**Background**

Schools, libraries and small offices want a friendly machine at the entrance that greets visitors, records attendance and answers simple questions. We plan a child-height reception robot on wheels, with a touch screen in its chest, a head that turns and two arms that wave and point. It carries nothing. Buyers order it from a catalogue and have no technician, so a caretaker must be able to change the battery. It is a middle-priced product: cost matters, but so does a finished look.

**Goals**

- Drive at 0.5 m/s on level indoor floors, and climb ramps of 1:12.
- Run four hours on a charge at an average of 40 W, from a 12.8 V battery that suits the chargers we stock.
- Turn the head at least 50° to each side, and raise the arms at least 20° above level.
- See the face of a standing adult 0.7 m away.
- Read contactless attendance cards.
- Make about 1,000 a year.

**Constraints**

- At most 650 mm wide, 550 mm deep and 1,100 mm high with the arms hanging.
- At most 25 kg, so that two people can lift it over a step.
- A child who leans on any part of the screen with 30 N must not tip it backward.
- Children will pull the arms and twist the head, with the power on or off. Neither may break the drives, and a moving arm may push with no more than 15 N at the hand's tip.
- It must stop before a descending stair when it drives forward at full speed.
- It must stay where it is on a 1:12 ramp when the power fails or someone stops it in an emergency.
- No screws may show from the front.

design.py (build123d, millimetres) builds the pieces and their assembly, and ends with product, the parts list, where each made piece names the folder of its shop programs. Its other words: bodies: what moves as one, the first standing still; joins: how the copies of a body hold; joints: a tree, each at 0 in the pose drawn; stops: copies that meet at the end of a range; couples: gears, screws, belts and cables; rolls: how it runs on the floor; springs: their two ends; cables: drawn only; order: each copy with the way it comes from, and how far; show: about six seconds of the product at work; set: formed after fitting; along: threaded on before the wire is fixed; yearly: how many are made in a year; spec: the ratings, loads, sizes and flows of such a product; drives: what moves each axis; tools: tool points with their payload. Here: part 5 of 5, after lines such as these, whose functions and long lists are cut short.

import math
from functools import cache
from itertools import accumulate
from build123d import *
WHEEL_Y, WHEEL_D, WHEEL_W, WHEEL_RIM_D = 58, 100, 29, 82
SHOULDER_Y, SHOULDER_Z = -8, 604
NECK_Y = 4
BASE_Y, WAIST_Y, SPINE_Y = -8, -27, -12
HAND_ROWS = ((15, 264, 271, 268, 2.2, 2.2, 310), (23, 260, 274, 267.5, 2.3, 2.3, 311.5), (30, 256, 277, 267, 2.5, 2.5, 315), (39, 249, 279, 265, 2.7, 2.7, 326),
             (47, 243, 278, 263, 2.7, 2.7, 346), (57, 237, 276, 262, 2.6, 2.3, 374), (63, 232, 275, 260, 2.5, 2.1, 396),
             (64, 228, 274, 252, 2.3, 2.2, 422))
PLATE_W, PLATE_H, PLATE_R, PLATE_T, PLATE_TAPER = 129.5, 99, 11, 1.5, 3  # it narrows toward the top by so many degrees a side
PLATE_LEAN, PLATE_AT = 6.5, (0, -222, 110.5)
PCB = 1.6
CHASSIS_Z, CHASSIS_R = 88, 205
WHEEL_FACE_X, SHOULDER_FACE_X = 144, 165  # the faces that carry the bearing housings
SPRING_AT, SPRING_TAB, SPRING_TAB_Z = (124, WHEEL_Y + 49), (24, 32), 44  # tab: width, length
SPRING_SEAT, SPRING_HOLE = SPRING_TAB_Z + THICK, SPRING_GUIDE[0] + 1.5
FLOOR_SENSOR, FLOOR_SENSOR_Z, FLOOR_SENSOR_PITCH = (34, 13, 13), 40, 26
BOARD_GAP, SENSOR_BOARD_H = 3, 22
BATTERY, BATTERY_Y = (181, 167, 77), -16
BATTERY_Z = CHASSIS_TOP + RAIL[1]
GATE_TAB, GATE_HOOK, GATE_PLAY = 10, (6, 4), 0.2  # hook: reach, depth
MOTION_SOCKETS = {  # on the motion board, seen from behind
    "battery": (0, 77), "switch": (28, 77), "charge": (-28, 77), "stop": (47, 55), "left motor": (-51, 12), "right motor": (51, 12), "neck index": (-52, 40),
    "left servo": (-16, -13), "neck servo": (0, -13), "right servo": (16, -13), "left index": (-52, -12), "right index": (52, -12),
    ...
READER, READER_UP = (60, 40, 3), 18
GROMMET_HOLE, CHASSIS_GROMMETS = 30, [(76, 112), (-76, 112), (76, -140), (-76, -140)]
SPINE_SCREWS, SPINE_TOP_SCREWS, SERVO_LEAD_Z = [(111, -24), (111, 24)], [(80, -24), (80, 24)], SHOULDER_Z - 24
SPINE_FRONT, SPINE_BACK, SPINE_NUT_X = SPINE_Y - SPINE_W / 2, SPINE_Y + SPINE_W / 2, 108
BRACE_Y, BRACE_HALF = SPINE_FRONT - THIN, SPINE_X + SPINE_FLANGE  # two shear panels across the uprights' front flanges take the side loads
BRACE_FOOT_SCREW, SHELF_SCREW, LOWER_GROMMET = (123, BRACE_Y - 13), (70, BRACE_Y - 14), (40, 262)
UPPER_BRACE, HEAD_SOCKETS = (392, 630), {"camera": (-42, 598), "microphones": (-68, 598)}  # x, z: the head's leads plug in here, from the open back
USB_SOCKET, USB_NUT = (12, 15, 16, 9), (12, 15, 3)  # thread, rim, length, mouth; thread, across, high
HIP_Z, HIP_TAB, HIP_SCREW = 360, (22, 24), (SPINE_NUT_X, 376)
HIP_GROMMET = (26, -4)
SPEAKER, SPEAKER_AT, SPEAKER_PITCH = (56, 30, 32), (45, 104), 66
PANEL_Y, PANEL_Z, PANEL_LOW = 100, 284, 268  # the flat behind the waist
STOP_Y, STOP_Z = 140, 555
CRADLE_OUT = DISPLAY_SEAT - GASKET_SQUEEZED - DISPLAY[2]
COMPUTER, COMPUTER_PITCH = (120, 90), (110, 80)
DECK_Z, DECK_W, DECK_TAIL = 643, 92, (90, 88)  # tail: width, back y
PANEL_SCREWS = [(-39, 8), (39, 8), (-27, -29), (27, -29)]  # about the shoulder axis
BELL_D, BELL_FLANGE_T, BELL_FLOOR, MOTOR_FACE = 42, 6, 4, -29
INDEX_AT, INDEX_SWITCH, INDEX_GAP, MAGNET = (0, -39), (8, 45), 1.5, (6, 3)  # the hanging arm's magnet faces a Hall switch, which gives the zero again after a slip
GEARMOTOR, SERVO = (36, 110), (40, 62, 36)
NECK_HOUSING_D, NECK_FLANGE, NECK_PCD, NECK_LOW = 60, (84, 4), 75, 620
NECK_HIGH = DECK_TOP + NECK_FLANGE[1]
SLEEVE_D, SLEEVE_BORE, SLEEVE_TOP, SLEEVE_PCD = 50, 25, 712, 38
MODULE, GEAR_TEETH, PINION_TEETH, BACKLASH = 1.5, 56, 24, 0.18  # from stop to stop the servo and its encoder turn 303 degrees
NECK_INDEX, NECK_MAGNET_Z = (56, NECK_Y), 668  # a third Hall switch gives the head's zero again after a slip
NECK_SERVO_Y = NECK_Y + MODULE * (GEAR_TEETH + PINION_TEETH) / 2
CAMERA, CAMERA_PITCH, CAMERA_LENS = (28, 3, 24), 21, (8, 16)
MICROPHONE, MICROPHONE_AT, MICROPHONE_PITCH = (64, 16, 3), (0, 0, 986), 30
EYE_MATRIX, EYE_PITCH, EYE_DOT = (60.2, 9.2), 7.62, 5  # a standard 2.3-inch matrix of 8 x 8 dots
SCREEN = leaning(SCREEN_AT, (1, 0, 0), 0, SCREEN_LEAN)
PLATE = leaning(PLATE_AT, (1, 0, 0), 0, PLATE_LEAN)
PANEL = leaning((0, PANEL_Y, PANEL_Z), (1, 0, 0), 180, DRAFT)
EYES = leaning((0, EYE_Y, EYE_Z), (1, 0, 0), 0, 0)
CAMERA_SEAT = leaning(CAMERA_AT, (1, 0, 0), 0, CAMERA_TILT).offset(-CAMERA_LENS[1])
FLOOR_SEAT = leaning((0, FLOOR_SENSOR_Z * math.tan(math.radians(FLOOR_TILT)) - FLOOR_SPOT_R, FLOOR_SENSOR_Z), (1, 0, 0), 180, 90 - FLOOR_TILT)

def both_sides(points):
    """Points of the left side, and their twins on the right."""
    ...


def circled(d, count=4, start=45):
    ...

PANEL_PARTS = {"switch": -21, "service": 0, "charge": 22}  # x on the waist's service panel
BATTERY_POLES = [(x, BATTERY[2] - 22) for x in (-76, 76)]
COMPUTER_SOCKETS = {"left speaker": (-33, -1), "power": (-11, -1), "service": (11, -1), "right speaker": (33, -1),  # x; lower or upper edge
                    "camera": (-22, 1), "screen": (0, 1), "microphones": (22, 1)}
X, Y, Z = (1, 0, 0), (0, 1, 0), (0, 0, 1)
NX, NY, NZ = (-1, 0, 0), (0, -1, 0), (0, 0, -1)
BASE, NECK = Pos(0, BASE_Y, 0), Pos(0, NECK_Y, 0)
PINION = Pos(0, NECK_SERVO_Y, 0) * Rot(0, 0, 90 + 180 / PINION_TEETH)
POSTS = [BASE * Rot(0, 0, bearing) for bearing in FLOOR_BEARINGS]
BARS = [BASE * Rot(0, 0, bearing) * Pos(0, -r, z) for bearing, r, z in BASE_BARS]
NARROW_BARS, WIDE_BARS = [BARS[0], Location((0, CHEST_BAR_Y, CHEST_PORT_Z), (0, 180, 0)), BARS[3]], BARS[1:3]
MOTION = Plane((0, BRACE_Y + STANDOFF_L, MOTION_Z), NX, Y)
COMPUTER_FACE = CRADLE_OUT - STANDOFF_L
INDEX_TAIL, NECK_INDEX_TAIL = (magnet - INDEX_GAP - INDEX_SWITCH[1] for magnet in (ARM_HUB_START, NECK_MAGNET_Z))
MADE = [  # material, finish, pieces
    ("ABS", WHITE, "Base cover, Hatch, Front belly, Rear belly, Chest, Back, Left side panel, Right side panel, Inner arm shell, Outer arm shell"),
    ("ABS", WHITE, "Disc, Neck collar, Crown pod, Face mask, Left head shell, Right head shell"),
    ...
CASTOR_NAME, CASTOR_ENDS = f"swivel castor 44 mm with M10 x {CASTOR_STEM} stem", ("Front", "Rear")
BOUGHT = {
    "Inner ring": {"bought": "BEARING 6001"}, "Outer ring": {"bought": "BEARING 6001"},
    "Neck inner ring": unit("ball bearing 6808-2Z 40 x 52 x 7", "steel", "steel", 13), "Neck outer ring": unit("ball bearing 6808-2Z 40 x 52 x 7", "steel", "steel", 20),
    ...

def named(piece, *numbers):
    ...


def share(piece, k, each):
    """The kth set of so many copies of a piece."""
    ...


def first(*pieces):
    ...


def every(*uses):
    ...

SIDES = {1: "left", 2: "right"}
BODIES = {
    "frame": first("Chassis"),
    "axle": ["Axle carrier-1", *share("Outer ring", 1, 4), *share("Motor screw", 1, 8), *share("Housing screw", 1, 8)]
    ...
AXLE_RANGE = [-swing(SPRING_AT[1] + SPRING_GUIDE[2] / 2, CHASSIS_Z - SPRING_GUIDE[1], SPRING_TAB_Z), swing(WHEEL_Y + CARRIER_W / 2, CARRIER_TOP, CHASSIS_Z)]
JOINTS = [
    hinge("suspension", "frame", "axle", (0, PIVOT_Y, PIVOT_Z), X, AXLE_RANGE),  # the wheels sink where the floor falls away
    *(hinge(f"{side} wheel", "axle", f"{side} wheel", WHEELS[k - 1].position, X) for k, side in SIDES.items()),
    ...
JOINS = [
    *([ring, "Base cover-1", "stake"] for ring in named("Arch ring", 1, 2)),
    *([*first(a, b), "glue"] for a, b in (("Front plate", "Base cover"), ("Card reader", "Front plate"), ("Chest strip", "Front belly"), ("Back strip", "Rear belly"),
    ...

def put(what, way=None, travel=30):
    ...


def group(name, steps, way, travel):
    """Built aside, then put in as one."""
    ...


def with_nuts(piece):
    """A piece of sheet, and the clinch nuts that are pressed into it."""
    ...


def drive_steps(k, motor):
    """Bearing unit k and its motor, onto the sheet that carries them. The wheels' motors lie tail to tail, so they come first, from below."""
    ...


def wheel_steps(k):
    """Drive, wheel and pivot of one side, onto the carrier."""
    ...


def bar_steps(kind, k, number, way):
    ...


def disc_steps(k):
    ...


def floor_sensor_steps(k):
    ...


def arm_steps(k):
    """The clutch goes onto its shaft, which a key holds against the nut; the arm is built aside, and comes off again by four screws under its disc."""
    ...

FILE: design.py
def side_panel_steps(k):
    side, outward = SIDES[k].capitalize(), X if k == 1 else NX
    return [*group(f"{side} side", [put(f"{side} side panel-1"), put(f"{side} side strip-1", -Vector(outward), 50)], outward, 80), put(share("Side panel screw", k, len(PANEL_SCREWS)), outward)]


OUT_OF_PLATE, INTO_CHEST = PLATE.z_dir, -SCREEN.z_dir
ORDER = [
    *with_nuts("Chassis-1"), put(named("Castor nut", 1, 2), Z), put(named("Battery rail", 1, 2), Z), put(every("Rail screw"), NZ), put(share("Chassis grommet", 1, 4), Z),
    *bar_steps("Narrow", 1, 1, NZ), *bar_steps("Narrow", 3, 3, NZ), *bar_steps("Wide", 1, 4, NZ), *bar_steps("Wide", 2, 5, NZ), put(every("Bar screw"), NZ),
    *(step for k in range(len(POSTS)) for step in floor_sensor_steps(k + 1)), put(every("Post screw"), Z),
    *group("strap", [*with_nuts("Battery strap-1"), put("Battery pad-1", NZ)], Z, 90), put(every("Strap screw"), Z),
    *group("left upright", [*with_nuts("Spine upright-1"), put("Battery pad-2", NX), put("Spine grommet-3", X)], X, 30),
    *group("right upright", [*with_nuts("Spine upright-2"), put("Battery pad-3", X), put("Spine grommet-4", NX)], NX, 30), put(every("Spine screw"), Z),
    *group("lower brace", [*with_nuts("Lower brace-1"), put(named("Spine grommet", 5, 6), NY)], Z, 120), put(every("Lower brace screw"), NY), put(every("Brace foot screw"), Z),
    *group("base cover", [put("Base cover-1"), put(share("Insert", 2, 4), Y), put(share("Insert", 3, 4), NZ), put("Arch ring-1", X), put("Arch ring-2", NX),
                          put("Cowl-1", Z), put(every("Cowl screw"), NZ),
                          *group("front plate", [put("Front plate-1"), put("Card reader-1", -OUT_OF_PLATE)], OUT_OF_PLATE, 30)], Z, 600),
    put(every("Cover screw"), NZ),
    # all running gear screws on from below, and comes off again with only the skirt removed
    *(step for k, end in enumerate(CASTOR_ENDS, 1)
      for step in group(f"{end.lower()} castor", [put(first(f"{end} castor stem", f"{end} castor fork", f"{end} castor wheel")), put(f"Castor riser-{k}", Z, 45)], NZ, 30)),
    *group("drive unit", [*with_nuts("Axle carrier-1"), *wheel_steps(1), *wheel_steps(2)], NZ, 100), put(every("Bracket screw"), NZ),
    put(named("Axle spring", 1, 2), Y), put(named("Spring guide", 1, 2), NZ, 60), put(every("Guide screw"), NZ, 70),
    put("Skirt-1", NZ, 80), put(every("Skirt screw"), NZ),

    *group("waist", [put("Waist-1"), put(first("Main switch", "Charge socket", "Service socket"), PANEL.z_dir), put(first("Charge socket nut", "Service socket nut"), -PANEL.z_dir),
                     *group("hip deck", with_nuts("Hip deck-1"), Z, 30), put(every("Waist screw"), Z), put(named("Spine grommet", 1, 2), Z),
                     put(named("Loudspeaker", 1, 2), Z), put(every("Loudspeaker screw"), Z, 40),
                     *bar_steps("Narrow", 2, 2, Z), put(every("Chest bar screw"), Z, 50)], Z, 450),
    put(every("Hip screw"), Y), put(every("Shelf screw"), Z),
    *group("upper brace", [put("Upper brace-1"), put(share("Standoff", 1, 4), NY), put(named("Head socket", 1, 2), Y), put(named("Head socket nut", 1, 2), NY),
                           put("Motion board-1", Y), put(every("Motion board screw"), Y)], NY, 60),
    put(every("Upper brace screw"), NY),
    *group("shoulders", [
        *with_nuts("Shoulder beam-1"), put(every("Neck stop screw"), Z),
        put("Index switch-1", X), put("Index switch nut-1", NX), put("Index switch-2", NX), put("Index switch nut-2", X), put("Index switch-3", Z), put("Index switch nut-3", NZ),
        *drive_steps(3, ["Servo-1", "Servo output-1"]), *drive_steps(4, ["Servo-2", "Servo output-2"]),
        *group("neck bearings", [put("Neck housing-1"), put(["Neck inner ring-1", "Neck outer ring-1"], NZ), put("Neck spacer-1", Z),
                                 put(["Neck inner ring-2", "Neck outer ring-2"], Z)], Z, 35),
        put(every("Neck housing screw"), Z), put(["Servo-3", "Servo output-3"], NZ), put(share("Motor screw", 5, 4), Z),
        put("Neck pinion-1", Z), put("Pinion set screw-1", Plane(PINION).x_dir),
        *group("neck sleeve", [put("Neck sleeve-1"), *(put(copy, NZ, 60) for copy in ("Neck disc spring-1", "Neck clutch plate-2", "Neck gear-1", "Neck clutch plate-1", "Neck washer-1"))], Z, 50),
        put("Neck retainer-1", NZ), put(every("Retainer screw"), NZ)], Z, 110),
    put(every("Beam screw"), Z), *side_panel_steps(1), *side_panel_steps(2),
    *group("front belly", [put("Front belly-1"), put(named("Insert", 13, 14), Y), put("Chest strip-1", Y, 80)], NY, 220), put(every("Belly screw"), Y),
    *group("rear belly", [put("Rear belly-1"), put("Back strip-1", NY, 80)], Y, 150), put(every("Rear belly screw"), Y, 40),
    # the computer's leads have service loops: they are plugged in while the chest stands 150 short of its place
    *group("chest", [put("Chest-1"), put("Screen gasket-1", INTO_CHEST, 40), put("Touchscreen-1", INTO_CHEST, 40),
                     *group("cradle", [*with_nuts("Screen cradle-1"), put(share("Standoff", 2, 4), -INTO_CHEST), put(named("Pilot pin", 1, 2), NY, 15)], INTO_CHEST, 40), put(every("Cradle screw"), INTO_CHEST),
                     put("Computer-1", INTO_CHEST), put(every("Computer screw"), INTO_CHEST)], NY, 240),
    put(every("Wing screw"), Y),
    *group("head frame", [
        *with_nuts("Head frame-1"), put("Neck collar-1", NZ), put(every("Collar screw"), Z), put("Index magnet-3", NZ),
        *group("eyes", [put("Eye mask-1"), *group("eye board", [put("Eye board-1"), *(put([f"Eye matrix-{k}", f"Eye dots-{k}"], NY) for k in SIDES)], Y, 75),
                        put(every("Eye board screw"), Y)], NY, 30),
        put(every("Eye mask screw"), NY, 80)], Z, 80),
    put(every("Head screw"), Z),
    *group("camera", [put("Camera holder-1"), put("Camera-1", CAMERA_SEAT.z_dir), put(every("Camera screw"), CAMERA_SEAT.z_dir)], NY, 30), put(every("Holder screw"), NY, 50),
    {"group": "crown", "steps": [put("Crown pod-1"), put("Lens window-1", NY), put("Microphones-1", NZ, 35), put(every("Microphone screw"), NZ, 40)]},
    {"put": ["@crown"], "path": [[0, -6, 0], [0, 0, 60]]}, put(every("Pod screw"), NY),  # down before the frame, and back over the lens
    *group("face", [put("Face mask-1"), put(share("Insert", 1, 4), Y), put("Visor-1", Y, 110)], NY, 150), put(every("Face screw"), Y),
    put("Left head shell-1", X, 150), put(share("Ear screw", 1, 3), X, 40), put("Right head shell-1", NX, 150), put(share("Ear screw", 2, 3), NX, 40),
    put(every("Nape screw"), X, 110), *disc_steps(1), *disc_steps(2), *arm_steps(1), *arm_steps(2),
    # the back goes on when all leads are plugged in
    *group("back", [put("Back-1"), put("Stop button-1", Y, 45), put("Stop button nut-1", NY, 40)], Y, 150), put(every("Back screw"), Y, 130),
    put("Battery-1", Y, 340), {"put": ["Battery gate-1"], "path": [[-GATE_HOOK[0], 0, 0], [0, 0, 17], [0, 118, 0], [0, 0, 8], [0, 57, 0]]}, put(every("Gate screw"), Y, 150),  # through the hatch
    put("Hatch-1", Y, 80), put(every("Hatch screw"), Y),
]

# ---------------------------------------------------------------- cables
def lead(d, colour, start, leaves, *way, on=None):
    """A cable from a terminal, the way it leaves there, along points, to a terminal and the way it arrives there. on: the first terminal's body, if it is neither frame nor head."""
    *points, arrives = [Vector(p) for p in (start, *way)]
    between = [(b - a).normalized() + (c - b).normalized() for a, b, c in zip(points, points[1:], points[2:])]
    bodies = ["head" if p.Z > NECK_HIGH else "frame" for p in points]
    return {"d": d, "finish": f"{colour} rubber",
            "through": [[body, list(p), list(way.normalized())] for body, p, way in zip([on or bodies[0], *bodies[1:]], points, [Vector(leaves), *between, arrives])]}


def two_cores(d, colours, *way, apart=X, pins=None):
    """The two wires of a lead, side by side; at its end they go to two pins, which lie along x."""
    cores = [lead(d, colour, *way) for colour in colours]
    for core, side in zip(cores, (-1, 1)):
        *run, plug = (point for _, point, _ in core["through"])
        for point in run:
            point[apart.index(1)] += side * d / 2
        plug[0] += side * (pins or d) / 2
    return cores


def to_motion(socket, aside=0):
    """From behind into a socket of the motion board."""
    x, y = MOTION_SOCKETS[socket]
    return MOTION.from_local_coords((x + aside, y, PCB + 2)), NY


def behind(socket, y, rise):
    """A point behind that socket, and so far above it."""
    mouth = to_motion(socket)[0]
    return mouth.X, y, mouth.Z + rise


def to_computer(socket):
    """Along the computer board, into a socket at its edge."""
    x, side = COMPUTER_SOCKETS[socket]
    way = SCREEN.y_dir * -side
    mouth = SCREEN.from_local_coords((-x, side * COMPUTER[1] / 2, COMPUTER_FACE - PCB - 4))
    return mouth - way * 12, mouth, way


def passing(centre, r, turn, *heights):
    """Upright through a grommet or a bore, so far from its middle."""
    (x, y), = circled(2 * r, 1, turn)
    return [(centre[0] + x, centre[1] + y, z) for z in heights]


def up_hip(side, turn, r=7.5):
    """Up through the left (1) or right (-1) grommet of the hip deck; the turn counts from its outer side toward the rear."""
    return [(side * x, y, z) for x, y, z in passing(HIP_GROMMET, r, turn, HIP_Z - 22, HIP_Z + 1, HIP_Z + 16)]


def through_brace(side, turn):
    """Rearward through a grommet of the lower brace."""
    return [(side * x, y, z) for x, z, y in passing(LOWER_GROMMET, 6, turn, BRACE_Y - 16, BRACE_Y + 1, BRACE_Y + 16)]


def up_chassis(side, end, turn):
    """Through a front (-1) or rear (1) grommet of the chassis."""
    grommet = next(p for p in CHASSIS_GROMMETS if p[0] * side > 0 and p[1] * end > 0)
    return passing(grommet, 5, turn if side > 0 else 180 - turn, CHASSIS_Z - 10, CHASSIS_Z + 1, CHASSIS_Z + 14)


def down_neck(turn):
    """Through the neck's sleeve; it hangs free above and below, and twists with the head."""
    return passing((0, NECK_Y), 5, turn, SLEEVE_TOP + 30, SLEEVE_TOP, NECK_LOW, NECK_LOW - 12)


def neck_to_socket(side, socket):
    """Down the neck, in a loop, and forward into a socket of the upper brace."""
    x, z = HEAD_SOCKETS[socket]
    return *down_neck(90 - 90 * side), (x / 6, NECK_Y, z - 12), (x * 0.6, 0, z - 26 + 3 * side), (x, SPINE_FRONT + 26, z - 2), (x, SPINE_FRONT - 6, z), NY


def service_loop(x, z, length):
    """A hairpin of spare lead in front of the upper brace, from this height up or down, and back."""
    r, y = 18, BRACE_Y - 32
    bend = [(x, y + across, z + length + math.copysign(along, length)) for across, along in circled(2 * r, 8, 0)[:5]]
    return (x, y + r, z), *bend, (x, y - r, z)


def socket_to_computer(socket):
    x, z = HEAD_SOCKETS[socket]
    above, *way = to_computer(socket)
    return lead(3.5, "black", (x, SPINE_FRONT - USB_SOCKET[2], z), NY, (x, BRACE_Y - 32, z - 16), *service_loop(x, z - 50, -70), ((x + above.X) / 2, -102, z + 6), above, *way)


PAIRS = ("black", "blue")  # the supply's cores in one sleeve, the signals' in another
BAR_SOCKET, UNDER_BRACE = Pos(0, BOARD_GAP + PCB + 2, 0), HIP_Z + 18


def side_leads(side, name):
    motor_x, pole = WHEEL_FACE_X + MOTOR_FACE - GEARMOTOR[1] + 5.5, BATTERY_POLES[side > 0]
    bar = WIDE_BARS[side < 0] * BAR_SOCKET
    at = lambda x, y, z: (side * x, y, z)

    def from_floor(k, end):
        """Out of one end of a floor sensor."""
        seat = Plane(POSTS[k + (side < 0)] * FLOOR_SEAT.location)
        return seat.from_local_coords((side * end * FLOOR_SENSOR[0] / 2, 0, -4)), seat.x_dir * side * end

    return [
        lead(4, "black" if side > 0 else "red", (pole[0], BATTERY_Y + BATTERY[1] / 2 + 5, BATTERY_Z + pole[1]), Y, at(72, 95, 183), at(54, 78, 222), at(32, 12, 290),
             *up_hip(side, 0, 0), at(10, 26, 450), at(6, 12, 540), *to_motion("battery", -side * 2.5)),
        lead(4.5, "black", at(motor_x, WHEEL_Y + GEARMOTOR[0] / 2, WHEEL_D / 2), Y, at(42, 104, 48), at(70, 112, 58), up_chassis(side, 1, 0)[1], at(91, 109, 102), at(106, 96, 126),
             at(100, 54, 194), at(44, 20, 290), *up_hip(side, 90), behind(f"{name} motor", 6, -40), *to_motion(f"{name} motor"), on="axle"),
        *two_cores(2, PAIRS, bar.position, Plane(bar).y_dir, at(104, -146, 66), at(88, -141, 65), *up_chassis(side, -1, 0), at(62, -122, 195), *through_brace(side, 90),
                   *up_hip(side, 270), *to_motion(f"{name} bar")),
        lead(2, "grey", *from_floor(0, 1), at(90, -166, 44), at(78, -149, 60), *up_chassis(side, -1, 270), at(68, -120, 195), *through_brace(side, 0),
             *up_hip(side, 315), behind(f"{name} front floor", -22, -12), *to_motion(f"{name} front floor")),
        lead(2, "grey", *from_floor(2, -1), at(160, -92, 42), at(110, -112, 50), at(80, -131, 62), *up_chassis(side, -1, 90), at(68, -112, 195), *through_brace(side, 270),
             *up_hip(side, 0), behind(f"{name} side floor", -17, -14), *to_motion(f"{name} side floor")),
        lead(2, "grey", *from_floor(4, -1), at(102, 140, 44), at(82, 120, 60), *up_chassis(side, 1, 90)[:2], at(88, 118, 100), at(112, 102, 126), at(106, 54, 194), at(54, 20, 290),
             *up_hip(side, 45), behind(f"{name} rear floor", -12, -16), *to_motion(f"{name} rear floor")),
        lead(3, "black", at(SHOULDER_FACE_X + MOTOR_FACE - SERVO[2] + 1, SHOULDER_Y, SERVO_LEAD_Z), at(-1, 0, 0), at(66, -6, 572), behind(f"{name} servo", -10, 26), *to_motion(f"{name} servo")),
        *two_cores(1.4, PAIRS, at(SHOULDER_FACE_X + INDEX_TAIL, SHOULDER_Y, SHOULDER_Z + INDEX_AT[1]), at(-1, 0, 0), at(141, -2, 556), at(130, 26, 540), at(106, 40, 532), at(80, 28, 520),
                   behind(f"{name} index", -14, 10), *to_motion(f"{name} index"), apart=Z, pins=4),
        *two_cores(1.4, ("grey", "white"), at(SPEAKER_AT[0], SPEAKER_AT[1] - SPEAKER[1] / 2, HIP_Z + SPEAKER[2] / 2), NY, at(50, 20, UNDER_BRACE), at(52, -58, UNDER_BRACE),
                   *service_loop(side * 55, 440, 80), at(46, -128, 420), at(34, -168, 444), *to_computer(f"{name} speaker"))]


SCREEN_TAIL = [SCREEN.from_local_coords((0, y, z)) for y, z in ((52, CRADLE_OUT), (53, CRADLE_OUT - 7.5))]
# Rails, all from the 12.8 V 18 Ah battery through the motion board's 15 A fuse:
#   motor rail, 12.8 V 12.5 A, with a surge diode, through a relay and then a MOSFET switch with soft start. The stop button feeds the relay's coil and
#       the switch's gate, so it opens both; the controller holds the relay and reads the rail behind each. At rest the relay slows the wheels through 1 ohm
#       each wheel motor (with its 5 V encoder) on a 5 A fuse, a bridge of four MOSFETs whose gate driver chops it at 4 A (2.5 N m) with a fixed off-time
#           and tells the controller of a bump, and the socket "left motor" or "right motor"
#       each servo (with its own driver and encoder) on a 2.5 A fuse, the serial bus and the socket "left servo", "right servo" or "neck servo";
#           the shoulders' are set to 1.5 A (3 N m), the neck's to 0.45 A (2 N m at the head)
#   logic rail, 12.8 V 3 A, through a 4 A fuse and the main switch: behind the stop button the relay's coil and both wheel brakes (0.2 A each, on one MOSFET,
#       by the motors' leads), which hold whenever button, switch, battery or controller takes their current away; and by the socket "computer" the computer,
#       which feeds screen, loudspeakers, camera and microphones by their own leads
#   5 V 1.5 A, stepped down from the logic rail: five sensor bars and six floor sensors (each on an analogue input), three index switches, the eyes, the card reader
#   3.3 V 0.1 A, from 5 V: the controller
#   ground: the battery's minus, tied to the frame at one screw of the motion board
#   charge, 14.6 V 4 A, from the charge socket through a 5 A fuse and a diode; the controller senses it and opens the relay
CABLES = [
    *side_leads(1, "left"), *side_leads(-1, "right"),
    *two_cores(2, PAIRS, (BARS[0] * BAR_SOCKET).position, Y, (14, -197, 54), (38, -172, 62), (58, -144, 66), *up_chassis(1, -1, 180), (52, -124, 195), *through_brace(1, 180),
               *up_hip(1, 225), *to_motion("front bar")),
    *two_cores(2, PAIRS, (BARS[3] * BAR_SOCKET).position, NY, (-14, 182, 58), (-46, 160, 64), (-62, 116, 66), *up_chassis(-1, 1, 240)[:2], (-84, 102, 100), (-104, 86, 122), (-100, 46, 186),
               (-36, -8, 290), *up_hip(-1, 225), *to_motion("rear bar")),
    lead(3, "black", (BASE * PLATE.location * Pos(0, READER_UP, -PLATE_T - READER[2])).position, Y, (0, BASE_Y - 200, PLATE_AT[2] + READER_UP), (-8, -160, 160), *through_brace(-1, 180),
         *up_hip(-1, 180), *to_motion("reader")),
    *(core for name, side, y, colour in (("switch", -1, PANEL_Y - 17, "red"), ("charge", 1, PANEL_Y - 13, "black"))
      for core in two_cores(2.4, (colour, "red"), (PANEL_PARTS[name], y, PANEL_Z), NY, (side * 21, 30, 302), *up_hip(side, 135), (side * 22, 22, 450), behind(name, 0, -24), *to_motion(name))),
    *two_cores(1.6, ("yellow", "yellow"), (0, STOP_Y - 36, STOP_Z), NY, (-8, 76, 520), (-26, 56, 470), (-44, 34, 500), behind("stop", -4, -6), *to_motion("stop")),  # slack to lay the back aside
    lead(3, "black", (24, NECK_SERVO_Y, DECK_Z - SERVO[2] + 1), NZ, (14, 56, 550), behind("neck servo", 10, 10), *to_motion("neck servo")),
    *two_cores(2, PAIRS, (NARROW_BARS[1] * BAR_SOCKET).position, Y, (20, -130, 392), (58, -66, UNDER_BRACE), (62, -30, UNDER_BRACE), (64, -4, 410), behind("chest bar", -14, -8),
               *to_motion("chest bar")),
    lead(4, "black", to_computer("power")[1], -SCREEN.y_dir, to_computer("power")[0], (11, -166, 448), (-6, -128, 420), *service_loop(-22, 440, 80)[::-1],
         (-40, -72, 396), (-58, -54, UNDER_BRACE), (-62, -30, UNDER_BRACE), (-64, 0, 414), behind("computer", -12, -10), *to_motion("computer")),
    lead(3.5, "grey", (PANEL_PARTS["service"], PANEL_Y - 16, PANEL_Z), NY, (6, 26, 302), *up_hip(1, 180)[:2], (10, -22, UNDER_BRACE + 4), (12, -56, UNDER_BRACE + 8),
         *service_loop(14, 440, 80), (6, -128, 428), (-11, -166, 448), *to_computer("service")),
    lead(1, "orange", SCREEN_TAIL[0], INTO_CHEST, SCREEN_TAIL[1], *to_computer("screen")[1:]),
    lead(3.5, "black", CAMERA_SEAT.from_local_coords((0, 8, -CAMERA[1])), -CAMERA_SEAT.z_dir, (2, -36, 966), (5, 0, 850), *neck_to_socket(1, "camera")),
    lead(3, "black", MICROPHONE_AT, NZ, (-4, 8, 880), *neck_to_socket(-1, "microphones")),
    *map(socket_to_computer, HEAD_SOCKETS),
    *two_cores(1.4, PAIRS, (*NECK_INDEX, NECK_INDEX_TAIL), NZ, (54, 6, 580), behind("neck index", -14, 6), *to_motion("neck index"), pins=4),
    *two_cores(2, PAIRS, EYES.from_local_coords((0, 0, -EYE_MATRIX[1] - PCB - 2)), Y, (-24, -66, 850), (-24, -34, 836), (-10, 10, 790), *down_neck(90), (22, 24, 570), (56, 20, 500),
               behind("eyes", -12, 3), *to_motion("eyes")),
]

product = {
    "name": "Reception assistant robot with chest screen",
    "yearly": 1000,
    "pieces": {**{name: {"folder": name.lower().replace(" ", "_"), "material": material, "finish": finish, **({"set": True} if name == "Arch ring" else {})}
                  for material, finish, names in MADE for name in names.split(", ")},
               **BOUGHT},
    "bodies": BODIES,
    "joins": JOINS,
    "joints": JOINTS,
    "stops": [{"joint": "suspension", "at": at, "between": first("Axle carrier", piece)} for at, piece in zip(AXLE_RANGE, ("Spring guide", "Chassis"))],
    "springs": [{"copy": f"Axle spring-{k}", "from": ["frame", [x, y, CHASSIS_Z]], "to": ["axle", [x, y, SPRING_SEAT]]} for k, (x, y) in enumerate(both_sides([SPRING_AT]), 1)],
    "couples": [{"follows": "neck pinion", "drive": "head yaw", "ratio": -GEAR_TEETH / PINION_TEETH, "between": ["Neck pinion-1", "Neck gear-1"]}],
    "drives": [
        *({"joint": f"{side} wheel", "by": [f"Gearmotor-{k}", f"Gearmotor output-{k}"], "rated": 1, "peak": 2.5, "speed": 570, "brake": True} for k, side in SIDES.items()),
        *({"joint": f"{side} shoulder", "by": [f"Servo-{k}", f"Servo output-{k}"], "rated": 1, "peak": 3, "speed": 90} for k, side in SIDES.items()),
        {"joint": "head yaw", "by": ["Servo-3", "Servo output-3"], "rated": 1, "peak": 2, "speed": 60}],  # the controller limits the servo's current
    "rolls": {"along": list(NY), "wheels": [["left wheel", "Tyre-1"], ["right wheel", "Tyre-2"], ["front castor", "Front castor wheel-1"], ["rear castor", "Rear castor wheel-1"]]},
    "tools": [{"on": f"Hand-{k}", "at": [x, SHOULDER_Y, HAND_ROWS[0][6]], "payload_kg": 0} for k, x in ((1, HAND_ROWS[0][3]), (2, -HAND_ROWS[0][3]))],
    "cables": CABLES,
    "order": ORDER,
    "show": [
        {"light": True, "seconds": 0.3},
        {"move": {"roll": 300, "head yaw": -45}, "seconds": 1.4},
        {"move": {"right shoulder": 120, "head yaw": 0}, "seconds": 1.4},
        {"move": {"right shoulder": 85}, "seconds": 0.5},
        {"move": {"right shoulder": 115}, "seconds": 0.5},
        {"move": {"right shoulder": -10, "left shoulder": 90, "head yaw": 50}, "seconds": 1.5},
        {"move": {"right shoulder": 0, "left shoulder": 0, "head yaw": 0}, "seconds": 1.1}],
    "spec": {"size": [560, None, 1000], "volts": 12.8, "watts": 40, "run_hours": 4,
             "grams": 20000},
}
